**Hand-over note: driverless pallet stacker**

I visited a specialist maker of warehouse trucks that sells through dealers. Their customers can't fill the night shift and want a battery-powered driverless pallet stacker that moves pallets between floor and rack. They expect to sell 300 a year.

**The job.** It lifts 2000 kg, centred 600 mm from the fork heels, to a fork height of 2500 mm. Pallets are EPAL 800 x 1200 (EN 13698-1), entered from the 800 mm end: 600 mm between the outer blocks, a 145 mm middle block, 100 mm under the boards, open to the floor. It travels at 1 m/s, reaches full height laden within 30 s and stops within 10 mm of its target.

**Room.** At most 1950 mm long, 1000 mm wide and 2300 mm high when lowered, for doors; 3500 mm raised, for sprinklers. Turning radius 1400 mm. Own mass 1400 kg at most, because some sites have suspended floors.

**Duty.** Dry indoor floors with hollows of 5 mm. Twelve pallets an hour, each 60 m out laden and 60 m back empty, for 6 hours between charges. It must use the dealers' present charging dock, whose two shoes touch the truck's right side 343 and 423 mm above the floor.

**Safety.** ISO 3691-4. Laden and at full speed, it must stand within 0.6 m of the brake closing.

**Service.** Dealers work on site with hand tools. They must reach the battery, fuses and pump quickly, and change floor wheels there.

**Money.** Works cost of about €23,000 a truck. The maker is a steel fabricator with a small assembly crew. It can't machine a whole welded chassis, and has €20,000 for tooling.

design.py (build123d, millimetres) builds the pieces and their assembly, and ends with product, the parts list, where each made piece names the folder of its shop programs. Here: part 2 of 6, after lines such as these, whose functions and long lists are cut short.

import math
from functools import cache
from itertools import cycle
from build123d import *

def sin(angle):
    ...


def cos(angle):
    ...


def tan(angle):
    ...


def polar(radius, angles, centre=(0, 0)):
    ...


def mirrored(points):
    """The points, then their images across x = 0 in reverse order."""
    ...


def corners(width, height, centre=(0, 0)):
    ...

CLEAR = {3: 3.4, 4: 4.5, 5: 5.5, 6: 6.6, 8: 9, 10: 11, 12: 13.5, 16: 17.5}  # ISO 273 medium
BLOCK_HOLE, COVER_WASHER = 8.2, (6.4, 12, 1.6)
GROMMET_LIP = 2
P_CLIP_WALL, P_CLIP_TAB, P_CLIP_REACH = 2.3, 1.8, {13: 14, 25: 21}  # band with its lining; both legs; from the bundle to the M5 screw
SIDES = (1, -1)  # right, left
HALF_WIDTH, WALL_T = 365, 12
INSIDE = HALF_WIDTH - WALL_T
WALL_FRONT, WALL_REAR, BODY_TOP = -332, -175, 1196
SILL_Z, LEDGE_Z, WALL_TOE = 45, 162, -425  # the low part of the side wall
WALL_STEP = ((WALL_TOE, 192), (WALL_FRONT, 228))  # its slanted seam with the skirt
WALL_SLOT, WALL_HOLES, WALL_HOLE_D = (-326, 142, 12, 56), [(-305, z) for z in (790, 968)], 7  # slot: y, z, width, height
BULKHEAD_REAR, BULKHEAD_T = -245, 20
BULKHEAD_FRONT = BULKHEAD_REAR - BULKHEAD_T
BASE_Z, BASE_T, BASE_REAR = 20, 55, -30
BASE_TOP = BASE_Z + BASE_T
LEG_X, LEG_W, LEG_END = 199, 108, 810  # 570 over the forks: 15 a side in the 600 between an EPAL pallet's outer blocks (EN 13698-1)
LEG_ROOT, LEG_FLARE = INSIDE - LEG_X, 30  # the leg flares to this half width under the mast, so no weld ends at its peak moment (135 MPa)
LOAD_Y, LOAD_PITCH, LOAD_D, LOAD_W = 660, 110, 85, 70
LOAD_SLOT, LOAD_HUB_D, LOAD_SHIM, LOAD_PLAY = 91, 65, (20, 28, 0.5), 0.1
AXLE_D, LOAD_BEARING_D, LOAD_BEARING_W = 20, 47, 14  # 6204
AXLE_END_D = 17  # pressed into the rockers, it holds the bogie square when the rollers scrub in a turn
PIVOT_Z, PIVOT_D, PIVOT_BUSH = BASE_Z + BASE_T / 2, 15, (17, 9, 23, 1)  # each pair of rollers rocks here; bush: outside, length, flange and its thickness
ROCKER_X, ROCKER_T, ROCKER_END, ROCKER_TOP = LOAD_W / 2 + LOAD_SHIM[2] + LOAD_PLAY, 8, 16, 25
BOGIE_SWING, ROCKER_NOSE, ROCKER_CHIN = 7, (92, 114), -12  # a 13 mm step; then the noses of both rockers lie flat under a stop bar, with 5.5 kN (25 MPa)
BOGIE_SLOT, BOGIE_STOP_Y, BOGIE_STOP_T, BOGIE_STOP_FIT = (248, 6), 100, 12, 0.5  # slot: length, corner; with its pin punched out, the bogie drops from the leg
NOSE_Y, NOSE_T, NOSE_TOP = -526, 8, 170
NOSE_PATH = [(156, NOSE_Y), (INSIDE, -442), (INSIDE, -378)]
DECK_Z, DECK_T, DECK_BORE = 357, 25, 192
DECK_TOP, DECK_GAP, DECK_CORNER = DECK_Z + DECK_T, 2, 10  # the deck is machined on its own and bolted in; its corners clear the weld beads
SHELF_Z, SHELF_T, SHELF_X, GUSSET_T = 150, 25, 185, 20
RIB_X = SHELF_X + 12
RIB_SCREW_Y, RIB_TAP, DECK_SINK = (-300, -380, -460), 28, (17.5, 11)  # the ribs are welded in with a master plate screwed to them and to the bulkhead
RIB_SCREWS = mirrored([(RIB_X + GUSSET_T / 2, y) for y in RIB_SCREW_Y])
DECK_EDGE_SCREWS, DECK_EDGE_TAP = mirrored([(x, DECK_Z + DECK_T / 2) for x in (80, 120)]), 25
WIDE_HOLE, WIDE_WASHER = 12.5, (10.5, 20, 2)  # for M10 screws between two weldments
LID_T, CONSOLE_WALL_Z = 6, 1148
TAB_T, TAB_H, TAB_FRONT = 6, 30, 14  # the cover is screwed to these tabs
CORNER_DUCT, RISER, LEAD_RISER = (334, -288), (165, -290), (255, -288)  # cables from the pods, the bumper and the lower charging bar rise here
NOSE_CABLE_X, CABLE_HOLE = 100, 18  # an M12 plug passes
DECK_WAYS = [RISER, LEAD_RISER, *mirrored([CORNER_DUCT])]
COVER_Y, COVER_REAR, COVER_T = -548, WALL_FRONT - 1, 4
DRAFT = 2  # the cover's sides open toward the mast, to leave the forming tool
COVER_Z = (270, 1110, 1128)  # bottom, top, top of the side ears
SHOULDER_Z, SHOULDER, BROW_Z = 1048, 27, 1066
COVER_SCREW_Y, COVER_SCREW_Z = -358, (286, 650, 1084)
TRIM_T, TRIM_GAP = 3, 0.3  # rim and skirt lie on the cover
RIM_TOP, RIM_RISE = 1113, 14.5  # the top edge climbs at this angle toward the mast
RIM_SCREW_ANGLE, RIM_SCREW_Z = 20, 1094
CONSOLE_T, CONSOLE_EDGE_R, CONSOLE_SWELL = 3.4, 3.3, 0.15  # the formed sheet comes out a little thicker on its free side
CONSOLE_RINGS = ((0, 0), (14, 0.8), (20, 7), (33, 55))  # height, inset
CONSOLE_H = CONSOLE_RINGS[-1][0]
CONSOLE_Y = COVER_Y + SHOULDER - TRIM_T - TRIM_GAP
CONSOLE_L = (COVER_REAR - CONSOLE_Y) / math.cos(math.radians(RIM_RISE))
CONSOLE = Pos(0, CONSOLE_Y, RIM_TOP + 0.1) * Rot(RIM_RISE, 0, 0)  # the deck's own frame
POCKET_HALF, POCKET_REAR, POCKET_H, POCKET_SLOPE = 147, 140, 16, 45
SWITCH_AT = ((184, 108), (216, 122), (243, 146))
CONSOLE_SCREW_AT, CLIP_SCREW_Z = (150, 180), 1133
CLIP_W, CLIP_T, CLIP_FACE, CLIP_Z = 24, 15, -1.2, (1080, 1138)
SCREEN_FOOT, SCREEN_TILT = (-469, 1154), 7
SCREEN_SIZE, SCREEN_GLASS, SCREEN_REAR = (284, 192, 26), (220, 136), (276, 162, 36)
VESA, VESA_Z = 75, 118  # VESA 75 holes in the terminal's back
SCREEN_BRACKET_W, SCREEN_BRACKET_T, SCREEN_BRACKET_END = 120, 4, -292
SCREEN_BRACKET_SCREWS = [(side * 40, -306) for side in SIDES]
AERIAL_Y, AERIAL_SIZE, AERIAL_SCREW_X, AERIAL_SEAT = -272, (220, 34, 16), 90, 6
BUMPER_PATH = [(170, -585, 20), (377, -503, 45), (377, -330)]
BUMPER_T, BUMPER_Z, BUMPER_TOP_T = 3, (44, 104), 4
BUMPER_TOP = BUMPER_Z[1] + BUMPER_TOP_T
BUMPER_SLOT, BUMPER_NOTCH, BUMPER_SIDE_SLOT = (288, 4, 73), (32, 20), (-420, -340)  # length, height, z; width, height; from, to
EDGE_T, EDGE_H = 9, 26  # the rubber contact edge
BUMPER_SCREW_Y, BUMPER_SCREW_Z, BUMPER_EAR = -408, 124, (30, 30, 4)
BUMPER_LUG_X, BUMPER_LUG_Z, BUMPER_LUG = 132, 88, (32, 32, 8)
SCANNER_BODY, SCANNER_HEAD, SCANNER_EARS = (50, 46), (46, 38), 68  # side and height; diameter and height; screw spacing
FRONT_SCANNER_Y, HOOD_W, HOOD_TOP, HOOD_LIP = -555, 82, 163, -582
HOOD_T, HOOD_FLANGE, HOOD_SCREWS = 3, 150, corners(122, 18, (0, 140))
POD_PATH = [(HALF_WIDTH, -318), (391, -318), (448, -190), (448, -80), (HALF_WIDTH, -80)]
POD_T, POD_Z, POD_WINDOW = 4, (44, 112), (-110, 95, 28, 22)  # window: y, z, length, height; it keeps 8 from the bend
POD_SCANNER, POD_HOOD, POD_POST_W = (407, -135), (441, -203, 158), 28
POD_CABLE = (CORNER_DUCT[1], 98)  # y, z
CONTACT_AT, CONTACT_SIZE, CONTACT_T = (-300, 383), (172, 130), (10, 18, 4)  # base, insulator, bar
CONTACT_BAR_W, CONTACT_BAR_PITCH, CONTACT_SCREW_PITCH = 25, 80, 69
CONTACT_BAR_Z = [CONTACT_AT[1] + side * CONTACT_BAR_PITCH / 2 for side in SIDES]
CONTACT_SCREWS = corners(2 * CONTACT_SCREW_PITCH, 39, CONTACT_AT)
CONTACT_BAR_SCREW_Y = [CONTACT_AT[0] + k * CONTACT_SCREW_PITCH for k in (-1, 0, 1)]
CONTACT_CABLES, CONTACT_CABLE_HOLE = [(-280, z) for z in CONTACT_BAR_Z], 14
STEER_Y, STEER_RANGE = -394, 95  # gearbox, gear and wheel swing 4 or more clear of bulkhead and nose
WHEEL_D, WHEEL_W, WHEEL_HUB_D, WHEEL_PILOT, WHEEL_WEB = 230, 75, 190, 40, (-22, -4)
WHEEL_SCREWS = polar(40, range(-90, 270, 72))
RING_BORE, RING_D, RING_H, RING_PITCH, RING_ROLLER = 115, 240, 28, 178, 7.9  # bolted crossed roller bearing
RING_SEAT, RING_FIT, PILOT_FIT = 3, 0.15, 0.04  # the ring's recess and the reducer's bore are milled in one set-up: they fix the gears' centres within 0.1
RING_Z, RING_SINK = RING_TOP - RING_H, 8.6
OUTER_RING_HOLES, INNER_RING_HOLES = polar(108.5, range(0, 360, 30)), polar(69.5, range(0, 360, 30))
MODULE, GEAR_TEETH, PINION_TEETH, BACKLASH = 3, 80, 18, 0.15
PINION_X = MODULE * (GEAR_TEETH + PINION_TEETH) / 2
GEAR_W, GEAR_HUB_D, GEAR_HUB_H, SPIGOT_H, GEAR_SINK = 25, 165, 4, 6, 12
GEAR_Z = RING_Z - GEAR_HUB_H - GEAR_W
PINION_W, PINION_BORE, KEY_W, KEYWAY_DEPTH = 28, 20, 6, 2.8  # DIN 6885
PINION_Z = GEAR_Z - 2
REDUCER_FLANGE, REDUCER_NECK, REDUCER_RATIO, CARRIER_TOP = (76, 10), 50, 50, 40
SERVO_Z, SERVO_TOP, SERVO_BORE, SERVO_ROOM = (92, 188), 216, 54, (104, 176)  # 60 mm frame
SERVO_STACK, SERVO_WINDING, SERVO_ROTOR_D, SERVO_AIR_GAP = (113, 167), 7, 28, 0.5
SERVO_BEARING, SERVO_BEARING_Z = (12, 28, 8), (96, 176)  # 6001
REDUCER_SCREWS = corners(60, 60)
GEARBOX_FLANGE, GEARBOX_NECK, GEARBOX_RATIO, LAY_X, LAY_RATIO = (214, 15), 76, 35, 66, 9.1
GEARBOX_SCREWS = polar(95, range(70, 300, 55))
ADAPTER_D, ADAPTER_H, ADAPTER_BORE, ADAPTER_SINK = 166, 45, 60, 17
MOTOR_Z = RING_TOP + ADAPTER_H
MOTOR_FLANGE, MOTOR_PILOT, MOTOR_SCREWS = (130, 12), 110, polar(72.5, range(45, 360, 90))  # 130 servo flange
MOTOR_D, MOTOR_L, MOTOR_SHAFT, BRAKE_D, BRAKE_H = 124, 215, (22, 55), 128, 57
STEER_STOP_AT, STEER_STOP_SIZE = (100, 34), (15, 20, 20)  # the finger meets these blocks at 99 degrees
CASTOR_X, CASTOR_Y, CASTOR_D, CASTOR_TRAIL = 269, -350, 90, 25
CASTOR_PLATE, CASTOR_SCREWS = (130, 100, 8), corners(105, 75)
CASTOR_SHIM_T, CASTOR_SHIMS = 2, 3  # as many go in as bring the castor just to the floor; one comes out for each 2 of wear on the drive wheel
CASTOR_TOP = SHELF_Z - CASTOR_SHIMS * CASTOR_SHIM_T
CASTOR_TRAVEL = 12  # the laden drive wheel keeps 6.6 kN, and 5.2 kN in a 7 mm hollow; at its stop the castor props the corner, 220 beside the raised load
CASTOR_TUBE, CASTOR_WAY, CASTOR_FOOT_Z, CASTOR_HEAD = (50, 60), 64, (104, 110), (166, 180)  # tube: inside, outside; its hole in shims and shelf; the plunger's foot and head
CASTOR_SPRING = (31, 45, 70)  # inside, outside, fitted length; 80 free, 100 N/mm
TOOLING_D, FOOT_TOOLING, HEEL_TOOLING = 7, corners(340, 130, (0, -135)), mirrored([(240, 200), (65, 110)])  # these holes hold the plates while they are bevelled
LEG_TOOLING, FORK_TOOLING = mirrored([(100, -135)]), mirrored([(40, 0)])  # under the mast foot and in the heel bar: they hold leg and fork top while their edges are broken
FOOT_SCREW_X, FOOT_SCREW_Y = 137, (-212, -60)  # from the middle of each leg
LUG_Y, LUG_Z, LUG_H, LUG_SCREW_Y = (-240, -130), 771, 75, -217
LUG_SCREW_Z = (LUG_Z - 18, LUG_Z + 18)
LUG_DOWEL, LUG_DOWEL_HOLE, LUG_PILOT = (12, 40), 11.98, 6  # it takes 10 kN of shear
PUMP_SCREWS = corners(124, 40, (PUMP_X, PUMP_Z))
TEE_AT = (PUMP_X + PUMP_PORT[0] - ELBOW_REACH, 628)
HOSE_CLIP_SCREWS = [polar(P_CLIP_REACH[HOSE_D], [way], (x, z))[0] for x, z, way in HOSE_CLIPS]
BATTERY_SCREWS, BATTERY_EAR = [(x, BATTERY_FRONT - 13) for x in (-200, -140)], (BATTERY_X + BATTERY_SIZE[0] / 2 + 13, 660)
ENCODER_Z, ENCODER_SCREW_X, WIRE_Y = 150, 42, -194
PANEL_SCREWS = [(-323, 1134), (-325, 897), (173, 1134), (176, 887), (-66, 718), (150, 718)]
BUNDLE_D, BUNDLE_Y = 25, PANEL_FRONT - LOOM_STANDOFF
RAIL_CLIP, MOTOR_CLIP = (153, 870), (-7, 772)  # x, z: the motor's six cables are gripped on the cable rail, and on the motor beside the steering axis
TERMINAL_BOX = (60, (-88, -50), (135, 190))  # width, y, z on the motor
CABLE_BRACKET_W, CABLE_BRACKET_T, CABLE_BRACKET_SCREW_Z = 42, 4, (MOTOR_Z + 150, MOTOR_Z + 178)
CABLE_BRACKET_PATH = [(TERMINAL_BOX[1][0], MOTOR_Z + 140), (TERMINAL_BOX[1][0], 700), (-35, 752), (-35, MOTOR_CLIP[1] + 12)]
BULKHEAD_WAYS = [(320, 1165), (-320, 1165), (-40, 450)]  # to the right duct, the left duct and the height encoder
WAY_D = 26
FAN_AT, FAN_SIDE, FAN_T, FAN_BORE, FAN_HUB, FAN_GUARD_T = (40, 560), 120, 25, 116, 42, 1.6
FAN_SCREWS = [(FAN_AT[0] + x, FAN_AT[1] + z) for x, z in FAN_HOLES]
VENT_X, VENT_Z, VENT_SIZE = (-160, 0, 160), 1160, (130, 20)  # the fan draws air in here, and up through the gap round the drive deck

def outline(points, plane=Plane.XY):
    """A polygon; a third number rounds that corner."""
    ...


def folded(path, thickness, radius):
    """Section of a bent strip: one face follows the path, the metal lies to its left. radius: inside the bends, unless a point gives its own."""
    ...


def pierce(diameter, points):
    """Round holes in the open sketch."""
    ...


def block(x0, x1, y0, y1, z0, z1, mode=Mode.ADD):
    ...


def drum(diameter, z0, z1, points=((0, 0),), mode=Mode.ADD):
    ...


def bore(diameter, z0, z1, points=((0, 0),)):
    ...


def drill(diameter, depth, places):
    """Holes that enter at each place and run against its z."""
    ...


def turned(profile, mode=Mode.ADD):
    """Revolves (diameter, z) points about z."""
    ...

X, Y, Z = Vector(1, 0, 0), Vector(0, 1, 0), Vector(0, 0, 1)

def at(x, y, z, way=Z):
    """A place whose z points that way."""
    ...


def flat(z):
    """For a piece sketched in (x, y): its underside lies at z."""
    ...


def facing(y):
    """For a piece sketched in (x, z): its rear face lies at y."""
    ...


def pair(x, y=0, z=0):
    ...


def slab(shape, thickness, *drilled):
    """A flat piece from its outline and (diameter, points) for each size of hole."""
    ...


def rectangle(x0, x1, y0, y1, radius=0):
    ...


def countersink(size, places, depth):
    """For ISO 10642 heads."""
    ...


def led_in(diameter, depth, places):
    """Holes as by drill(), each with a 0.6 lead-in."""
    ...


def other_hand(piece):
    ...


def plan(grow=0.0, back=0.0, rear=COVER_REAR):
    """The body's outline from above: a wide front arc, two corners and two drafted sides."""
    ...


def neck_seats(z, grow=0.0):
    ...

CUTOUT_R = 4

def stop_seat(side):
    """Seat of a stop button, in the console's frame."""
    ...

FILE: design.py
@cache
def console_body(wall=0.0, past=0.0):
    """The console deck as a solid, or with wall its inside, which runs past the open edges."""
    def ring(height, inset, lean_at):
        shape = Pos(0, -CONSOLE_Y) * plan(TRIM_GAP + TRIM_T - inset, SHOULDER + lean_at * sin(RIM_RISE), COVER_REAR + past)
        return flat(height) * shape.transform_geometry(Matrix([[1, 0, 0, 0], [0, 1 / cos(RIM_RISE), 0, 0], [0, 0, 1, 0]]))

    profile = [Vector(inset, height) for height, inset in CONSOLE_RINGS]
    profile = [profile[0] - (profile[1] - profile[0]) * (past / CONSOLE_RINGS[1][0]), *profile[1:]]
    ways = [(b - a).normalized() for a, b in zip(profile, profile[1:])] + [X]
    inside = [p + Vector((a + b).Y, -(a + b).X) * (wall / (1 + a.dot(b))) for p, a, b in zip(profile, [ways[0], *ways], ways)]
    with BuildPart() as body:
        loft([ring(p.Y, p.X, (p.Y + outer.Y) / 2) for p, outer in zip(inside, profile)], ruled=True)
        for side in SIDES:
            with Locations(stop_seat(side) * Pos(0, 0, -wall)):
                Box(300, 300, 40, align=(Align.CENTER, Align.CENTER, Align.MIN), mode=Mode.SUBTRACT)
        spread = wall * tan(45 - POCKET_SLOPE / 2)
        with BuildSketch(Plane.XY.offset(POCKET_H - wall)):  # the screen stands in this pocket
            with Locations((0, POCKET_REAR + spread)):
                RectangleRounded(2 * (POCKET_HALF + spread), POCKET_REAR + 40, 10 + spread, align=(Align.CENTER, Align.MAX))
        extrude(amount=CONSOLE_H, taper=-POCKET_SLOPE, mode=Mode.SUBTRACT)
    return body.part


STOP_HOLE, SWITCH_HOLE = 22.3, 19.2
SWITCH_SEATS = [Pos(side * x, y, CONSOLE_H) for x, y in SWITCH_AT for side in SIDES]
CONSOLE_SCREW_SEATS = pair(*CONSOLE_SCREW_AT, CONSOLE_H)
SCREEN_CABLE_HOLE = Pos(0, POCKET_REAR - 22, POCKET_H)


def creases(body):
    """Sharp edges of a formed skin, round which the hot sheet wraps in a radius; trimmed edges are left out."""
    normals = {}
    for face in body.faces():
        for edge in face.edges():
            normals.setdefault(edge, []).append(face.normal_at(edge @ 0.5))
    return [edge for edge, sides in normals.items() if len(sides) == 2 and 55 < sides[0].get_angle(sides[1]) < 85]


def make_console_deck():
    with BuildPart() as deck:
        add(console_body())
        fillet(creases(deck.part), CONSOLE_EDGE_R)
        add(console_body(CONSOLE_T, 10), mode=Mode.SUBTRACT)
        drill(STOP_HOLE, 6, [stop_seat(side) * Pos(0, 0, 1) for side in SIDES])
        drill(SWITCH_HOLE, 5, SWITCH_SEATS)
        drill(CLEAR[5], 5, CONSOLE_SCREW_SEATS)
        drill(18, 5, [SCREEN_CABLE_HOLE])
        drill(CLEAR[4], 8, [CONSOLE.inverse() * seat for seat in neck_seats(CLIP_SCREW_Z, 5)])
    return deck.part


CLIP_STEP = COVER_Z[1] + 2
CLIP_SECTION = [(CLIP_Z[0], CLIP_FACE - CLIP_T), (CLIP_Z[1], CLIP_FACE - CLIP_T), (CLIP_Z[1], CLIP_FACE), (CLIP_STEP, CLIP_FACE), (CLIP_STEP, -COVER_T - 0.1), (CLIP_Z[0], -COVER_T - 0.1)]


def make_console_clip():
    """Hangs from the deck's apron and takes the rim screw, so that the cover comes off while the console stays."""
    with BuildPart() as clip:
        extrude(outline(CLIP_SECTION, Plane.YZ), CLIP_W / 2, both=True)
        bore(8, -20, 0, [(0, RIM_SCREW_Z)])
        bore(4, -20, 0, [(0, CLIP_SCREW_Z)])
    return clip.part


def make_snap_in(size, depth, pocket):
    """A flanged moulding that snaps into the cover's side: the recessed grip, or the plug of the inspection hole."""
    width, height = (s - 0.6 for s in size)
    with BuildPart() as insert:
        extrude(rectangle(-width / 2 - 2, width / 2 + 2, -height / 2 - 2, height / 2 + 2, CUTOUT_R + 2), 1)
        extrude(rectangle(-width / 2, width / 2, -height / 2, height / 2, CUTOUT_R), -depth)
        for side in SIDES:  # ramped barbs, 0.8 over the opening's edge
            extrude(outline([(side * (height / 2 + y), z - COVER_T) for y, z in ((-0.5, -0.2), (1.1, -0.2), (1.1, -0.7), (-0.5, -3.7))], Plane.YZ), 4, both=True)
        if pocket:
            extrude(flat(1) * rectangle(1.5 - width / 2, width / 2 - 1.5, 1.5 - height / 2, height / 2 - 1.5, CUTOUT_R - 1.5), 0.5 - depth, mode=Mode.SUBTRACT)
    return insert.part


SCREEN = Pos(0, *SCREEN_FOOT) * Rot(90 - SCREEN_TILT, 0, 0)  # x across, y up the glass, z toward the reader
SCREEN_DEPTH = SCREEN_SIZE[2] + SCREEN_REAR[2]
VESA_HOLES = corners(VESA, VESA, (0, VESA_Z))
GLASS_Y, GLASS_SINK, GLASS_LAP, GLASS_ROOM = 86, 3, 5, 1.5


def make_screen_case():
    width, height, depth = SCREEN_SIZE
    with BuildPart() as case:
        extrude(rectangle(-width / 2, width / 2, 0, height, 20), -depth)
        chamfer(case.edges().group_by(Axis.Z)[-1], 5)
        extrude(flat(-depth) * rectangle(-SCREEN_REAR[0] / 2, SCREEN_REAR[0] / 2, height - SCREEN_REAR[1] - 2, height - 2, 20), -SCREEN_REAR[2])
        fillet(case.edges().group_by(Axis.Z)[0], 8)
        with Locations((0, GLASS_Y, 0)):
            Box(*SCREEN_GLASS, 2 * GLASS_SINK, mode=Mode.SUBTRACT)
        with Locations((0, GLASS_Y, -1.5 * GLASS_SINK)):
            Box(*(size + 2 * (GLASS_LAP + GLASS_ROOM) for size in SCREEN_GLASS), GLASS_SINK, mode=Mode.SUBTRACT)
        bore(4, -SCREEN_DEPTH, 10 - SCREEN_DEPTH, VESA_HOLES)
    return case.part


def make_screen_glass():
    with BuildPart() as glass:
        with Locations((0, GLASS_Y, -1.5 * GLASS_SINK)):
            Box(*(size + 2 * GLASS_LAP for size in SCREEN_GLASS), GLASS_SINK)
    return glass.part


def make_screen_bracket():
    low, high = ((SCREEN * Pos(0, y, -SCREEN_DEPTH)).position for y in (0, VESA_Z + VESA / 2 + 14))
    knee = low.Y + (BODY_TOP - low.Z) * tan(SCREEN_TILT)
    with BuildPart() as bracket:
        extrude(Plane.YZ * folded([(high.Y, high.Z), (knee, BODY_TOP), (SCREEN_BRACKET_END, BODY_TOP)], SCREEN_BRACKET_T, 4), SCREEN_BRACKET_W / 2, both=True)
        bore(CLEAR[6], BODY_TOP, BODY_TOP + SCREEN_BRACKET_T, SCREEN_BRACKET_SCREWS)
        drill(CLEAR[4], SCREEN_BRACKET_T, [SCREEN * Pos(x, y, -SCREEN_DEPTH) for x, y in VESA_HOLES])
    return bracket.part


def make_aerial():
    width, depth, height = AERIAL_SIZE
    with BuildPart() as aerial:
        extrude(rectangle(-width / 2, width / 2, -depth / 2, depth / 2, 8), height)
        fillet(aerial.edges().group_by(Axis.Z)[-1], 5)
        bore(CLEAR[4], 0, height, [(side * AERIAL_SCREW_X, 0) for side in SIDES])
        bore(9, AERIAL_SEAT, height, [(side * AERIAL_SCREW_X, 0) for side in SIDES])
    return aerial.part


def make_stop_body():
    with BuildPart() as body:
        turned([(0, 1), (0, 5), (18.4, 5), (18.4, 12), (27, 12), (29.5, 10.8), (29.5, 1)])
        drum(22, -13, 1)
    return body.part


def make_stop_contacts():
    with BuildPart() as contacts:
        block(-14.5, 14.5, -14.5, 14.5, -19, -13)
        with Locations(*pair(5, 0, -33)):
            Box(9.7, 38, 28)
    return contacts.part


def make_stop_head():
    with BuildPart() as head:
        turned([(0, 10), (18, 10), (18, 18), (40, 18, 1.5), (40, 35, 7), (0, 35)])
    return head.part


def make_switch(knob):
    """19 mm panel switch: a selector with its knob, or a raised push button."""
    with BuildPart() as switch:
        turned([(0, -30), (17, -30), (17, -16), (19, -16), (19, 0), (24, 0), (24, 10), (21, 12), (15, 12), (15, 17), (0, 17)])
        if knob:
            extrude(flat(12) * rectangle(-3.5, 3.5, -10, 10, 2), 14)
    return switch.part


def make_key_switch():
    with BuildPart() as switch:
        add(make_switch(False))
        extrude(outline(mirrored([(4, 17), (4, 24), (11, 28, 4), (11, 50, 8)]), Plane.YZ), 2, both=True)  # the key
        drill(5, 4, [at(2, 0, 44, X)])
    return switch.part


# ================================================================ chassis
LEG_SCREWS = [(side * FOOT_SCREW_X, y) for side in SIDES for y in FOOT_SCREW_Y]


def make_leg():
    half, pivot_z = LEG_W / 2, PIVOT_Z - BASE_Z
    with BuildPart() as leg:
        with BuildSketch():
            add(outline(mirrored([(LEG_ROOT, BULKHEAD_REAR), (LEG_ROOT, BASE_REAR), (half, BASE_REAR), (half, LEG_END, 20)])))
            pierce(2 * LEG_FLARE, mirrored([(half + LEG_FLARE, BASE_REAR)]))
            with Locations((0, LOAD_Y)):
                RectangleRounded(LOAD_SLOT, *BOGIE_SLOT, mode=Mode.SUBTRACT)
            pierce(16, LEG_SCREWS)
            pierce(TOOLING_D, LEG_TOOLING)
        extrude(amount=BASE_T)
        led_in(PIVOT_D, LEG_W, [at(half, LOAD_Y, pivot_z, X)])
    return leg.part


def make_bogie_stop():
    """Fills one end of the leg's slot, flush with its top; the pivot is its origin."""
    half, (length, radius) = LOAD_SLOT / 2 - BOGIE_STOP_FIT, BOGIE_SLOT
    return slab(outline(mirrored([(half, BOGIE_STOP_Y), (half, length / 2, radius)])), BOGIE_STOP_T)


def make_base_block():
    half = LEG_X - LEG_ROOT
    return slab(rectangle(-half, half, BULKHEAD_REAR, BASE_REAR), BASE_T)


def make_bulkhead():
    with BuildSketch() as shape:
        add(rectangle(-INSIDE, INSIDE, BASE_Z, BODY_TOP - LID_T))
        with Locations(*[(x, VENT_Z) for x in VENT_X]):
            SlotOverall(*VENT_SIZE, mode=Mode.SUBTRACT)
    encoder = [(side * ENCODER_SCREW_X, ENCODER_Z) for side in SIDES]
    return slab(shape.sketch, BULKHEAD_T, (8, [*PUMP_SCREWS, BATTERY_EAR]), (6, PANEL_SCREWS), (5, encoder + HOSE_CLIP_SCREWS), (4, FAN_SCREWS), (CLEAR[16], [TEE_AT]), (WIDE_HOLE, DECK_EDGE_SCREWS),
                (WAY_D, BULKHEAD_WAYS), (FAN_BORE, [FAN_AT]))


def make_side_wall(contacts=False):
    y, z, width, height = WALL_SLOT
    with BuildSketch() as shape:
        add(outline([(WALL_TOE, SILL_Z), (BASE_REAR, SILL_Z), (BASE_REAR, LEDGE_Z), (WALL_REAR, LEDGE_Z, 6), (WALL_REAR, BODY_TOP, 15), (WALL_FRONT, BODY_TOP), *WALL_STEP[::-1]]))
        with Locations((y, z)):
            RectangleRounded(width, height, 3, mode=Mode.SUBTRACT)
    holes = [(WIDE_HOLE, [(LUG_SCREW_Y, z) for z in LUG_SCREW_Z]), (LUG_DOWEL_HOLE, [(LUG_SCREW_Y, LUG_Z)]), (8, [(BUMPER_SCREW_Y, BUMPER_SCREW_Z)]), (CABLE_HOLE, [POD_CABLE]), (WALL_HOLE_D, WALL_HOLES)]
    return slab(shape.sketch, WALL_T, *holes, *[(CONTACT_CABLE_HOLE, CONTACT_CABLES)] * contacts)


def make_contact_wall():
    return make_side_wall(contacts=True)


def make_nose():
    with BuildPart() as nose:
        extrude(flat(SILL_Z) * folded(mirrored(NOSE_PATH[::-1])[::-1], NOSE_T, 12), NOSE_TOP - SILL_Z)
        drill(CLEAR[8], NOSE_T, [at(side * BUMPER_LUG_X, NOSE_Y, BUMPER_LUG_Z, -Y) for side in SIDES])
        drill(CABLE_HOLE, NOSE_T, [at(NOSE_CABLE_X, NOSE_Y, BUMPER_LUG_Z, -Y)])
        drill(5, NOSE_T, [at(x, NOSE_Y, z, -Y) for x, z in HOOD_SCREWS])
    return nose.part


NOSE_SLOPE = (NOSE_PATH[1][1] - NOSE_Y) / (INSIDE - NOSE_PATH[0][0])


def inside_nose(x):
    return NOSE_Y + NOSE_T * math.hypot(1, NOSE_SLOPE) + (x - NOSE_PATH[0][0]) * NOSE_SLOPE


def make_castor_shelf():
    lap, lap_end = INSIDE - NOSE_T, NOSE_PATH[2][1]
    shape = outline([(SHELF_X, BULKHEAD_FRONT), (SHELF_X, inside_nose(SHELF_X)), (lap, inside_nose(lap), 14), (lap, lap_end + 1), (INSIDE, lap_end + 1), (INSIDE, BULKHEAD_FRONT)])
    return slab(shape, SHELF_T, (10, [(CASTOR_X + x, CASTOR_Y + y) for x, y in CASTOR_SCREWS]), (CASTOR_WAY, [(CASTOR_X, CASTOR_Y)]), (CABLE_HOLE, [CORNER_DUCT]))


def make_deck_rib():
    with BuildPart() as rib:
        extrude(rectangle(inside_nose(RIB_X) + 15, BULKHEAD_FRONT, SHELF_Z + SHELF_T, DECK_Z), GUSSET_T)
        drill(10, RIB_TAP, [at(y, DECK_Z, GUSSET_T / 2, Y) for y in RIB_SCREW_Y])
    return rib.part


def deck_blank(reducer_bore):
    half = INSIDE - DECK_GAP
    with BuildSketch() as shape:
        add(plan(-12, 0, WALL_FRONT))
        add(outline(mirrored([(half, WALL_FRONT), (half, BULKHEAD_FRONT - DECK_CORNER), (half - DECK_CORNER, BULKHEAD_FRONT)])))
    return slab(shape.sketch, DECK_T, (DECK_BORE, [(0, STEER_Y)]), (reducer_bore, [(PINION_X, STEER_Y)]), (CABLE_HOLE, DECK_WAYS), (CLEAR[10], RIB_SCREWS))


def make_drive_deck():
    with BuildPart() as deck:
        add(deck_blank(REDUCER_NECK + PILOT_FIT))
        bore(RING_D + RING_FIT, 0, RING_SEAT, [(0, STEER_Y)])
        bore(8, 0, DECK_T, [(x, STEER_Y + y) for x, y in OUTER_RING_HOLES] + BATTERY_SCREWS)
        bore(6, 0, DECK_T, [(PINION_X + x, STEER_Y + y) for x, y in REDUCER_SCREWS])
        bore(DECK_SINK[0], DECK_T - DECK_SINK[1], DECK_T, RIB_SCREWS)
        drill(10, DECK_EDGE_TAP, [at(x, BULKHEAD_FRONT, z - DECK_Z, Y) for x, z in DECK_EDGE_SCREWS])
    return deck.part


def make_steering_stop():
    with BuildPart() as stop:
        Box(*STEER_STOP_SIZE, align=(Align.CENTER, Align.CENTER, Align.MIN))
    return stop.part


def make_cover_tab():
    end = (WALL_FRONT - COVER_SCREW_Y) / cos(DRAFT) - 0.26
    return slab(rectangle(-TAB_FRONT, end, -TAB_H / 2, TAB_H / 2), TAB_T, (6, [(0, 0)]))


LEDGE_TIP = (CONSOLE * Pos(0, CONSOLE_SCREW_AT[1] - 14, CONSOLE_H - CONSOLE_T)).position
LID_KNEE = LEDGE_TIP.Y + (BODY_TOP - LEDGE_TIP.Z) / tan(RIM_RISE)
LID_CABLE_X = 60


def make_lid():
    """Closes the top behind the console; its tongue carries the deck."""
    tongue = CONSOLE_SCREW_AT[0] + 60
    with BuildPart() as lid:
        extrude(Plane.YZ * folded([(BULKHEAD_REAR, BODY_TOP), (LID_KNEE, BODY_TOP), (LEDGE_TIP.Y, LEDGE_TIP.Z)], LID_T, LID_T), INSIDE, both=True)
        for side in SIDES:
            with Locations(CONSOLE * Pos(side * (tongue + 100), CONSOLE_L + 7, CONSOLE_H)):
                Box(200, 60, 30, align=(Align.CENTER, Align.MAX, Align.CENTER), mode=Mode.SUBTRACT)
        drill(5, CONSOLE_T + LID_T + 1, [CONSOLE * seat for seat in CONSOLE_SCREW_SEATS])
        bore(6, BODY_TOP - LID_T, BODY_TOP, SCREEN_BRACKET_SCREWS)
        bore(4, BODY_TOP - LID_T, BODY_TOP, [(side * AERIAL_SCREW_X, AERIAL_Y) for side in SIDES])
        bore(9, BODY_TOP - LID_T, BODY_TOP, [(LID_CABLE_X, AERIAL_Y)])
    return lid.part


def make_console_wall():
    return slab(rectangle(-INSIDE, INSIDE, CONSOLE_WALL_Z, BODY_TOP - LID_T - (LID_KNEE - WALL_FRONT) * tan(RIM_RISE) - 0.2), LID_T)


def make_pod_wall_right():
    y, z, length, height = POD_WINDOW
    with BuildPart() as wall:
        extrude(flat(POD_Z[0]) * folded(POD_PATH, POD_T, 4), POD_Z[1] - POD_Z[0])
        extrude(Plane.YZ.offset(POD_PATH[2][0]) * rectangle(y - length / 2, y + length / 2, z - height / 2, z + height / 2, 2), -POD_T, mode=Mode.SUBTRACT)
    return wall.part


def make_pod_wall_left():
    return other_hand(make_pod_wall_right())


def scanner_holes(centre, way):
    return (SCANNER_HEAD[0] + 2, [centre]), (4, [Vector(centre) + way * (side * SCANNER_EARS / 2) for side in SIDES])


def make_pod_top():
    return slab(outline([POD_PATH[0], *[(*p, 4 + POD_T) for p in POD_PATH[1:-1]], POD_PATH[-1]]), POD_T, *scanner_holes(POD_SCANNER, Y))


def make_pod_hood():
    x, y, _ = POD_HOOD
    return slab(outline([(HALF_WIDTH, y), (x, y, 6), (x, POD_PATH[-1][1], 6), POD_PATH[-1]]), POD_T)


def make_pod_post():
    return slab(rectangle(-POD_POST_W / 2, POD_POST_W / 2, POD_Z[1] + POD_T, POD_HOOD[2]), POD_T)


def make_scanner_hood():
    low = BUMPER_TOP + 4
    with BuildPart() as hood:
        extrude(Plane.YZ * folded([(NOSE_Y, low), (NOSE_Y, HOOD_TOP), (HOOD_LIP, HOOD_TOP), (HOOD_LIP, HOOD_TOP - 19)], HOOD_T, HOOD_T), HOOD_W / 2, both=True)
        extrude(facing(NOSE_Y) * rectangle(-HOOD_FLANGE / 2, HOOD_FLANGE / 2, low, HOOD_TOP - 2 * HOOD_T - 1, 4), HOOD_T)
        drill(CLEAR[5], HOOD_T, [at(x, NOSE_Y - HOOD_T, z, -Y) for x, z in HOOD_SCREWS])
    return hood.part


def make_scanner():
    """Safety laser scanner; it hangs under a plate, whose underside is z = 0."""
    (side, height), (head, rise) = SCANNER_BODY, SCANNER_HEAD
    with BuildPart() as scanner:
        extrude(rectangle(-side / 2, side / 2, -side / 2, side / 2, 5), -height)
        extrude(rectangle(-SCANNER_EARS / 2 - 7, SCANNER_EARS / 2 + 7, -9, 9, 4), -4)
        turned([(0, 0), (head, 0), (head, 8), (head - 8, 10), (head - 1, rise - 3), (head, rise - 3), (head, rise), (head - 4, rise + 2), (0, rise + 2)])
        bore(CLEAR[4], -4, 0, [(s * SCANNER_EARS / 2, 0) for s in SIDES])
    return scanner.part


# ---------------------------------------------------------------- bumper
BUMPER_LINE = mirrored(BUMPER_PATH[::-1])[::-1]  # from the left end round the front


def make_bumper_band():
    length, height, z = BUMPER_SLOT
    with BuildPart() as band:
        extrude(flat(BUMPER_Z[0]) * folded([(x, y, *(r - BUMPER_T for r in radius)) for x, y, *radius in BUMPER_LINE], BUMPER_T, 0), BUMPER_Z[1] - BUMPER_Z[0])
        extrude(outline(mirrored([(length / 2, z - height / 2), (length / 2, z + height / 2), (BUMPER_NOTCH[0] / 2, z + height / 2), (BUMPER_NOTCH[0] / 2, z + BUMPER_NOTCH[1])]), Plane.XZ), -COVER_Y + 50, mode=Mode.SUBTRACT)
        block(-2 * HALF_WIDTH, 2 * HALF_WIDTH, *BUMPER_SIDE_SLOT, z - height / 2, z + height / 2, Mode.SUBTRACT)
    return band.part


def make_bumper_top():
    gap = 0.5
    inner = [(HALF_WIDTH + gap, BUMPER_PATH[-1][1]), (HALF_WIDTH + gap, WALL_TOE - gap), (INSIDE + gap, WALL_TOE - gap), (INSIDE + gap, NOSE_PATH[1][1] - gap, 18), (NOSE_PATH[0][0], NOSE_Y - gap)]
    half = [*BUMPER_PATH, *inner]
    return slab(outline(mirrored(half)), BUMPER_TOP_T, *scanner_holes((0, FRONT_SCANNER_Y), X))


def make_bumper_ear():
    width, height, thickness = BUMPER_EAR
    return slab(outline([(-width / 2, BUMPER_TOP), (width / 2, BUMPER_TOP), (width / 2, BUMPER_TOP + height, 8), (-width / 2, BUMPER_TOP + height, 8)]), thickness, (CLEAR[8], [(0, BUMPER_SCREW_Z)]))


def make_bumper_lug():
    width, height, thickness = BUMPER_LUG
    return slab(rectangle(-width / 2, width / 2, BUMPER_Z[1] - height, BUMPER_Z[1]), thickness, (8, [(0, BUMPER_LUG_Z)]))


def make_contact_edge():
    """Ribbed rubber safety edge with a switch strip inside."""
    with BuildPart() as edge:
        for thickness, z0, z1 in ((EDGE_T - 3, 0, EDGE_H), (EDGE_T, 2, 10), (EDGE_T, EDGE_H - 10, EDGE_H - 2)):
            extrude(flat(BUMPER_Z[0] + z0) * folded(BUMPER_LINE[::-1], thickness, 0), z1 - z0)
    return edge.part


# ---------------------------------------------------------------- charging contacts
def contact_outline():
    (y, z), (width, height) = CONTACT_AT, CONTACT_SIZE
    return rectangle(y - width / 2, y + width / 2, z - height / 2, z + height / 2, 5)


def make_contact_base():
    return slab(contact_outline(), CONTACT_T[0], (6, CONTACT_SCREWS), (CONTACT_CABLE_HOLE, CONTACT_CABLES))

def make_contact_block():
    return slab(contact_outline(), CONTACT_T[1], (BLOCK_HOLE, CONTACT_SCREWS), (CONTACT_CABLE_HOLE + 2 * GROMMET_LIP + 1, CONTACT_CABLES), (4, [(y, z) for y in CONTACT_BAR_SCREW_Y for z in CONTACT_BAR_Z]))


def make_contact_bar():
    with BuildPart() as bar:
        extrude(rectangle(1 - CONTACT_SIZE[0] / 2, CONTACT_SIZE[0] / 2 - 1, -CONTACT_BAR_W / 2, CONTACT_BAR_W / 2, 2), CONTACT_T[2])
        countersink(4, [(y - CONTACT_AT[0], 0, CONTACT_T[2]) for y in CONTACT_BAR_SCREW_Y], CONTACT_T[2])
    return bar.part


# ================================================================ passive wheels
LOAD_SEAT = LOAD_W / 2 - LOAD_BEARING_W  # the bearings' shoulders
LOAD_HUB_END = [(LOAD_HUB_D, LOAD_W / 2 - 1), (LOAD_HUB_D - 2, LOAD_W / 2), (LOAD_BEARING_D + 1, LOAD_W / 2), (LOAD_BEARING_D - 0.02, LOAD_W / 2 - 0.5), (LOAD_BEARING_D - 0.02, LOAD_SEAT), (41, LOAD_SEAT)]
PRESSED_D, PRESSED_END_D, ROCKER_FACE = PIVOT_D + 0.05, AXLE_END_D + 0.05, ROCKER_X + ROCKER_T
AXLE_END = [(AXLE_D - 0.02, ROCKER_X - 0.3), (AXLE_D - 0.6, ROCKER_X), (PRESSED_END_D, ROCKER_X), (PRESSED_END_D, ROCKER_FACE - 0.5), (AXLE_END_D - 1, ROCKER_FACE), (0, ROCKER_FACE)]
AXLE_PROFILE = [(d, -z) for d, z in AXLE_END[::-1]] + AXLE_END
PIVOT_PROFILE = [(0, -LEG_W / 2), (PIVOT_D - 2, -LEG_W / 2), (PIVOT_D - 0.04, 1 - LEG_W / 2), (PIVOT_D - 0.04, LOAD_SLOT / 2 - 0.5), (PRESSED_D, LOAD_SLOT / 2), (PRESSED_D, LEG_W / 2 - 0.5), (PIVOT_D - 1, LEG_W / 2), (0, LEG_W / 2)]


def revolved(profile):
    with BuildPart() as piece:
        turned(profile)
    return piece.part


def make_load_hub():
    return revolved(LOAD_HUB_END + [(d, -z) for d, z in LOAD_HUB_END[::-1]])


def tyre(hub, diameter, width):
    """Polyurethane, cast and bonded on its hub by the wheel's maker."""
    return revolved([(hub, -width / 2), (diameter, -width / 2, 3), (diameter, width / 2, 3), (hub, width / 2)])


def make_load_tyre():
    return tyre(LOAD_HUB_D, LOAD_D, LOAD_W - 2)


def make_load_axle():
    return revolved(AXLE_PROFILE)


def make_bogie_rocker():
    """The pivot is its origin. The top of each nose lies level at full swing."""
    drop, stop = LOAD_D / 2 - PIVOT_Z, BASE_TOP - BOGIE_STOP_T - PIVOT_Z
    root, tip = ((y, (stop - y * sin(BOGIE_SWING)) / cos(BOGIE_SWING)) for y in ROCKER_NOSE)
    half = [(LOAD_PITCH / 2 + ROCKER_END, drop - ROCKER_END, 20), (tip[0], ROCKER_CHIN, 4), (*tip, 2), (*root, 20), (ROCKER_TOP, ROCKER_TOP, 20)]
    return slab(outline(mirrored(half)), ROCKER_T, (PIVOT_BUSH[0], [(0, 0)]), (AXLE_END_D, mirrored([(LOAD_PITCH / 2, drop)])))


def make_bogie_pin():
    return revolved(PIVOT_PROFILE)


def make_bogie_bush():
    """Its flange lies on z = 0."""
    outside, length, flange, thickness = PIVOT_BUSH
    return revolved([(PIVOT_D, thickness - length), (outside, thickness - length), (outside, 0), (flange, 0), (flange, thickness), (PIVOT_D, thickness)])


def castor_plate():
    length, width, _ = CASTOR_PLATE
    return rectangle(-length / 2, length / 2, -width / 2, width / 2, 8)


def castor_stem(play):
    """Its two flats keep the plunger from turning."""
    with BuildSketch() as shape:
        Circle(22 + play)
        Rectangle(38 + 2 * play, CASTOR_TUBE[0], mode=Mode.INTERSECT)
    return shape.sketch


def make_castor_mount():
    """The castor stands on z = 0. Its spring tube rises through the shelf."""
    (inside, outside), low, seat = CASTOR_TUBE, CASTOR_FOOT_Z[1] + CASTOR_TRAVEL, CASTOR_HEAD[1] + CASTOR_SPRING[2]
    with BuildPart() as mount:
        extrude(flat(CASTOR_TOP) * castor_plate(), -CASTOR_PLATE[2])
        drum(outside, low, seat + 6)
        bore(inside + 0.1, CASTOR_HEAD[0], seat)
        extrude(flat(low) * castor_stem(0.05), CASTOR_HEAD[0] - low, mode=Mode.SUBTRACT)
        bore(CLEAR[10], CASTOR_TOP - CASTOR_PLATE[2], CASTOR_TOP, CASTOR_SCREWS)
    return mount.part


def make_castor_plunger():
    """Holds the swivel bearing; its head and its foot end the travel."""
    with BuildPart() as plunger:
        drum(CASTOR_TUBE[1], *CASTOR_FOOT_Z)
        extrude(flat(CASTOR_FOOT_Z[1]) * castor_stem(0), CASTOR_HEAD[0] - CASTOR_FOOT_Z[1])
        drum(CASTOR_TUBE[0], *CASTOR_HEAD)
        bore(24.1, CASTOR_FOOT_Z[0], 128)
        bore(32.1, 124, 130.1)
    return plunger.part


def make_castor_shim():
    return slab(castor_plate(), CASTOR_SHIM_T, (CASTOR_WAY, [(0, 0)]), (CLEAR[10], CASTOR_SCREWS))


def make_castor_fork():
    with BuildPart() as fork:
        turned([(0, 94), (56, 94), (56, 103.95), (24, 103.95), (24, 124.05), (32, 124.05), (32, 130), (0, 130)])
        extrude(outline([(-24, 95), (24, 95), (CASTOR_TRAIL + 20, CASTOR_D / 2 - 18, 14), (CASTOR_TRAIL - 20, CASTOR_D / 2 - 18, 14)], Plane.YZ), 8, both=True)
        drill(17.1, 16, [at(8, CASTOR_TRAIL, CASTOR_D / 2, X)])
    return fork.part


def make_castor_wheels():
    half = [(17, 8.1), (50, 8.1), (50, 10), (CASTOR_D, 10, 4), (CASTOR_D, 37, 4), (60, 37), (56, 33), (0, 33)]
    return revolved(half + [(d, -z, *r) for d, z, *r in half[::-1]])


# ================================================================ steer-drive unit
def make_steering_outer_ring():
    """Its counterbores look down."""
    race, middle = RING_PITCH + 0.1, RING_H / 2
    with BuildPart() as ring:
        turned([(race, 0), (RING_D - 2, 0), (RING_D, 1), (RING_D, RING_H - 1), (RING_D - 2, RING_H), (race, RING_H), (race, middle + RING_ROLLER), (race + 2 * RING_ROLLER, middle), (race, middle - RING_ROLLER)])
        bore(CLEAR[8], 0, RING_H, OUTER_RING_HOLES)
        bore(14, 0, RING_SINK, OUTER_RING_HOLES)
    return ring.part


def make_steering_inner_ring():
    middle = RING_H / 2
    with BuildPart() as ring:
        turned([(RING_BORE + 2, 0), (RING_PITCH, 0), (RING_PITCH, middle - RING_ROLLER), (RING_PITCH + 2 * RING_ROLLER, middle), (RING_PITCH, middle + RING_ROLLER), (RING_PITCH, RING_H), (RING_BORE + 2, RING_H), (RING_BORE, RING_H - 1), (RING_BORE, 1)])
        bore(8, 0, RING_H, INNER_RING_HOLES)
    return ring.part


def involute_outline(teeth):
    """20 degree teeth, the first on +x."""
    pitch = MODULE * teeth / 2
    base, root, tip = pitch * cos(20), pitch - 1.25 * MODULE, pitch + MODULE

    def half_angle(radius):
        pressure = math.acos(min(base / radius, 1))
        return math.degrees((math.pi * MODULE / 2 - BACKLASH) / (2 * pitch) + tan(20) - math.radians(20) - math.tan(pressure) + pressure)

    start = max(base, root)
    radii = [root] * (root < base) + [start + (tip - start) * k / 4 for k in range(5)]
    with BuildSketch() as shape:
        with BuildLine():
            for k in range(teeth):
                middle, step = 360 * k / teeth, 360 / teeth
                rising, falling = ([polar(r, [middle + side * half_angle(r)])[0] for r in radii] for side in (-1, 1))
                Spline(*rising)
                Line(rising[-1], falling[-1])
                Spline(*falling)
                Line(falling[0], polar(root, [middle + step - half_angle(root)])[0])
        make_face()
    return shape.face()


SPIGOT_D = RING_BORE - 0.04
GEAR_TIP, GEAR_H = MODULE * (GEAR_TEETH + 2), GEAR_W + GEAR_HUB_H
GEAR_PROFILE = [(GEARBOX_NECK + 2, 0), (GEAR_TIP, 0), (GEAR_TIP, GEAR_W), (GEAR_HUB_D, GEAR_W), (GEAR_HUB_D, GEAR_H), (SPIGOT_D, GEAR_H), (SPIGOT_D, GEAR_H + SPIGOT_H - 1), (SPIGOT_D - 2, GEAR_H + SPIGOT_H), (GEARBOX_NECK + 2, GEAR_H + SPIGOT_H), (GEARBOX_NECK + 2, GEAR_H), (GEARBOX_NECK, GEAR_H - 1), (GEARBOX_NECK, 1)]
ADAPTER_SCREWS, GEAR_SCREWS = INNER_RING_HOLES[::2], INNER_RING_HOLES[1::2]
CAP_SINK_D = 15  # counterbore for M8


def make_steering_gear():
    with BuildPart() as gear:
        turned(GEAR_PROFILE)
        extrude(involute_outline(GEAR_TEETH), GEAR_H + SPIGOT_H, dir=Z, mode=Mode.INTERSECT)
        bore(CLEAR[8], 0, GEAR_H, GEAR_SCREWS)
        bore(CAP_SINK_D, 0, GEAR_SINK, GEAR_SCREWS)
        bore(10, 0, GEAR_W, GEARBOX_SCREWS)
    return gear.part


PINION_TIP = MODULE * (PINION_TEETH + 2)
PINION_PROFILE = [(PINION_BORE + 1, 0), (PINION_TIP, 0), (PINION_TIP, PINION_W), (PINION_BORE + 1, PINION_W), (PINION_BORE, PINION_W - 0.5), (PINION_BORE, 0.5)]


def make_steering_pinion():
    with BuildPart() as pinion:
        turned(PINION_PROFILE)
        extrude(involute_outline(PINION_TEETH), PINION_W, dir=Z, mode=Mode.INTERSECT)
        block(0, PINION_BORE / 2 + KEYWAY_DEPTH, -KEY_W / 2, KEY_W / 2, 0, PINION_W, Mode.SUBTRACT)
    return pinion.part


def make_reducer():
    """Planetary reducer; its flange lies on z = 0 and its neck reaches down past the steering bearing."""
    side, thickness = REDUCER_FLANGE
    neck = PINION_Z + PINION_W + 4 - DECK_TOP
    with BuildPart() as reducer:
        extrude(rectangle(-side / 2, side / 2, -side / 2, side / 2, 6), thickness)
        drum(REDUCER_NECK, neck, 0)
        drum(68, thickness, SERVO_Z[0])
        bore(25.1, neck, 14)
        bore(56.1, 14, CARRIER_TOP + 0.1)
        bore(SERVO_BEARING[0] + 2, CARRIER_TOP, SERVO_Z[0])
        bore(CLEAR[6], 0, thickness, REDUCER_SCREWS)
    return reducer.part


REDUCER_SHAFT_END = PINION_Z + 0.5 - DECK_TOP
KEY_L = 25


def make_reducer_shaft():
    shoulder = PINION_Z + PINION_W - DECK_TOP
    with BuildPart() as shaft:
        turned([(6, REDUCER_SHAFT_END), (PINION_BORE - 0.02, REDUCER_SHAFT_END), (PINION_BORE - 0.02, shoulder), (25, shoulder), (25, 14.05), (56, 14.05), (56, CARRIER_TOP), (0, CARRIER_TOP), (0, REDUCER_SHAFT_END + 18), (6, REDUCER_SHAFT_END + 18)])
        add(flat(PINION_Z - DECK_TOP) * make_key(), mode=Mode.SUBTRACT)
    return shaft.part


def make_key():
    with BuildPart() as key:
        with BuildSketch(Plane.YZ.offset(PINION_BORE / 2 - 3.5)):
            with Locations((0, PINION_W - 1 - KEY_L / 2)):
                SlotOverall(KEY_L, KEY_W, rotation=90)
        extrude(amount=KEY_W)
    return key.part


END_WASHER_T = 3


def make_end_washer():
    with BuildSketch() as disc:
        Circle(15)
    return slab(disc.sketch, END_WASHER_T, (CLEAR[6], [(0, 0)]))


def make_steering_servo():
    (low, high), (shaft, seat, width) = SERVO_Z, SERVO_BEARING
    with BuildPart() as servo:
        extrude(flat(low) * outline([(*p, 6) for p in polar(42, (0, 90, 180, 270))]), high - low)
        drum(54, high, SERVO_TOP)  # absolute encoder, with a second, safe output
        block(-10, 10, 20, 40, 192, 212)  # socket
        bore(SERVO_BORE, *SERVO_ROOM)
        bore(seat, SERVO_BEARING_Z[0], SERVO_BEARING_Z[1] + width)
        bore(shaft + 2, low, high + 2)
    return servo.part


def make_steering_stator():
    (low, high), inside = SERVO_STACK, SERVO_ROTOR_D + 2 * SERVO_AIR_GAP
    with BuildPart() as stator:
        drum(SERVO_BORE, low, high)
        drum(SERVO_BORE - 6, low - SERVO_WINDING, high + SERVO_WINDING)  # end windings
        bore(inside, *SERVO_ROOM)
    return stator.part


def make_steering_rotor():
    """Its shaft ends in the reducer's sun wheel; the planet wheels are left out"""
    shaft, _, width = SERVO_BEARING
    with BuildPart() as rotor:
        drum(shaft - 0.04, CARRIER_TOP + 0.5, SERVO_Z[1])
        drum(shaft + 3, SERVO_BEARING_Z[0] + width + 0.05, SERVO_BEARING_Z[1] - 0.05)
        drum(SERVO_ROTOR_D, *SERVO_STACK)
    return rotor.part


GEARBOX_TOP = GEAR_Z - GEARBOX_FLANGE[1]  # underside of its flange
HEAD_Z, MESH_Z, LAY_GEAR_D = WHEEL_D + 8, (252, 276), 104
AXLE = at(0, 0, WHEEL_D / 2, X)
OUTPUT_BEARINGS = ((45, 85, 20, 20), (30, 62, 17, 84))  # taper rollers: bore, outside, width, x
SEAL_X, LAY_BEARING_Z = 11, (214, 236)


def make_gearbox_housing():
    """The floor is z = 0, with the steering axis at the origin: a helical pair in its head, a bevel pair beside the wheel."""
    with BuildPart() as housing:
        drum(GEARBOX_FLANGE[0], GEARBOX_TOP, GEAR_Z)
        drum(GEARBOX_NECK - 0.04, GEAR_Z, GEAR_Z + 27)
        drum(66, HEAD_Z, GEARBOX_TOP)
        drum(116, HEAD_Z, GEARBOX_TOP, [(LAY_X, 0)])
        drum(50, WHEEL_D / 2 + 60, HEAD_Z, [(LAY_X, 0)])
        add(AXLE * revolved([(0, SEAL_X - 1), (104, SEAL_X - 1), (104, 42), (168, 42), (168, 80), (90, 108), (0, 108)]))
        add(AXLE * revolved([(0, 0), (62, 0), (62, 20), (85, 20), (85, 40), (76, 40), (76, 47), (156, 47), (156, 76), (70, 84), (62, 84), (62, 101), (0, 101)]), mode=Mode.SUBTRACT)
        bore(LAY_GEAR_D + 3, MESH_Z[0] - 3, MESH_Z[1] + 3, [(LAY_X, 0)])
        bore(26, WHEEL_D / 2 + 55, MESH_Z[0], [(LAY_X, 0)])
        bore(42, LAY_BEARING_Z[0], MESH_Z[0] - 3, [(LAY_X, 0)])
        bore(38, MESH_Z[0] - 3, GEAR_Z)
        bore(62, GEAR_Z, GEAR_Z + 27)
        bore(CLEAR[10], GEARBOX_TOP, GEAR_Z, GEARBOX_SCREWS)
    return housing.part


def make_gearbox_output():
    """Wheel flange, shaft and crown wheel; z runs along the axle."""
    face = WHEEL_WEB[1]
    with BuildPart() as shaft:
        turned([(0, face - 12), (WHEEL_PILOT - 0.04, face - 12), (WHEEL_PILOT - 0.04, face), (104, face), (104, 9), (44.96, 9), (44.96, 40), (56, 40), (56, 48), (150, 48), (150, 55.5), (118, 57.5), (110, 56), (40, 56), (40, 84), (29.96, 84), (29.96, 100), (0, 100)])
        bore(10, face, 9, WHEEL_SCREWS)
    return shaft.part


def make_gearbox_lay_shaft():
    z = WHEEL_D / 2
    return revolved([(0, z + 59), (15, z + 59), (19, z + 75), (19.96, z + 75), (19.96, MESH_Z[0] - 4), (26, MESH_Z[0] - 4), (26, MESH_Z[0]), (LAY_GEAR_D, MESH_Z[0]), (LAY_GEAR_D, MESH_Z[1]), (0, MESH_Z[1])])


def make_gearbox_input():
    shaft, reach = MOTOR_SHAFT
    top, pinion = MOTOR_Z - 12, 2 * LAY_X - LAY_GEAR_D - 1
    with BuildPart() as piece:
        turned([(0, MESH_Z[0]), (pinion, MESH_Z[0]), (pinion, GEAR_Z - 6), (37, GEAR_Z - 6), (37, GEAR_Z), (34.96, GEAR_Z), (34.96, GEAR_Z + 14.05), (39, GEAR_Z + 14.05), (39, GEAR_Z + 16), (34.96, GEAR_Z + 16), (34.96, top), (shaft, top), (shaft, MOTOR_Z - reach), (0, MOTOR_Z - reach)])
        block(0, shaft / 2 + KEYWAY_DEPTH, -KEY_W / 2, KEY_W / 2, MOTOR_Z - reach, top, Mode.SUBTRACT)
    return piece.part


CABLE_BRACKET_SEATS = [at(0, TERMINAL_BOX[1][0], z - MOTOR_Z, -Y) for z in CABLE_BRACKET_SCREW_Z]


def make_cable_bracket():
    """Stands on the motor's terminal box, and carries the clip that turns with it; z as in the truck."""
    with BuildPart() as bracket:
        extrude(Plane.YZ * folded(CABLE_BRACKET_PATH, CABLE_BRACKET_T, CABLE_BRACKET_T), CABLE_BRACKET_W / 2, both=True)
        drill(CLEAR[6], CABLE_BRACKET_T, [flat(MOTOR_Z) * seat * flat(CABLE_BRACKET_T) for seat in CABLE_BRACKET_SEATS])
        drill(5, CABLE_BRACKET_T, [at(MOTOR_CLIP[0] + P_CLIP_REACH[BUNDLE_D], CABLE_BRACKET_PATH[-1][0], MOTOR_CLIP[1], Y)])
    return bracket.part


def make_motor_housing():
    (side, thickness), (box, box_y, box_z) = MOTOR_FLANGE, TERMINAL_BOX
    with BuildPart() as housing:
        extrude(rectangle(-side / 2, side / 2, -side / 2, side / 2, 20), thickness)
        turned([(27, -4), (MOTOR_PILOT - 0.04, -4), (MOTOR_PILOT - 0.04, 0), (MOTOR_D, 0), (MOTOR_D, MOTOR_L - 14), (BRAKE_D, MOTOR_L - 14), (BRAKE_D, MOTOR_L), (27, MOTOR_L)])
        block(-box / 2, box / 2, *box_y, *box_z)
        drill(6, 12, CABLE_BRACKET_SEATS)
        turned([(0, -4), (27, -4), (27, 5), (52, 5), (52, 22), (108, 22), (108, 195), (47, 195), (47, 209), (22, 209), (22, MOTOR_L), (0, MOTOR_L)], Mode.SUBTRACT)
        bore(CLEAR[8], 0, thickness, MOTOR_SCREWS)
    return housing.part


def make_motor_stator():
    return revolved([(70, 26), (100, 26, 5), (100, 44), (108, 44), (108, 172), (100, 172), (100, 190, 5), (70, 190), (70, 172), (66, 172), (66, 44), (70, 44)])


def make_motor_rotor():
    shaft, reach = MOTOR_SHAFT
    with BuildPart() as rotor:
        turned([(0, -reach), (shaft - 0.02, -reach), (shaft - 0.02, 0), (24.96, 0), (24.96, 20), (32, 20), (32, 44), (65, 44), (65, 172), (26, 172), (26, 195), (19.96, 195), (19.96, MOTOR_L + 30), (10, MOTOR_L + 30), (10, MOTOR_L + BRAKE_H + 12), (0, MOTOR_L + BRAKE_H + 12)])
        block(0, shaft / 2 + 2.5, 0.01 - KEY_W / 2, KEY_W / 2 - 0.01, 3 - reach, -16)  # key
    return rotor.part


def make_brake_magnet():
    """Friction flange, armature and coil body."""
    return revolved([(36, 0), (BRAKE_D, 0), (BRAKE_D, BRAKE_H - 2), (BRAKE_D - 4, BRAKE_H), (36, BRAKE_H), (36, 18.2), (104, 18.2), (104, 9), (36, 9)])


def make_brake_disc():
    return revolved([(19.96, 9.1), (100, 9.1), (100, 18.1), (34, 18.1), (34, 29), (19.96, 29)])


def make_motor_encoder():
    return revolved([(10.2, 0), (58, 0), (58, 26, 3), (0, 26), (0, 14), (10.2, 14)])


ADAPTER_PROFILE = [(ADAPTER_BORE, -SPIGOT_H), (SPIGOT_D - 2, -SPIGOT_H), (SPIGOT_D, 1 - SPIGOT_H), (SPIGOT_D, 0), (ADAPTER_D, 0), (ADAPTER_D, ADAPTER_H - 1), (ADAPTER_D - 2, ADAPTER_H), (MOTOR_PILOT + 1, ADAPTER_H), (MOTOR_PILOT, ADAPTER_H - 0.5), (MOTOR_PILOT, ADAPTER_H - 5), (ADAPTER_BORE, ADAPTER_H - 5)]
MOTOR_SCREW_DEPTH = 20
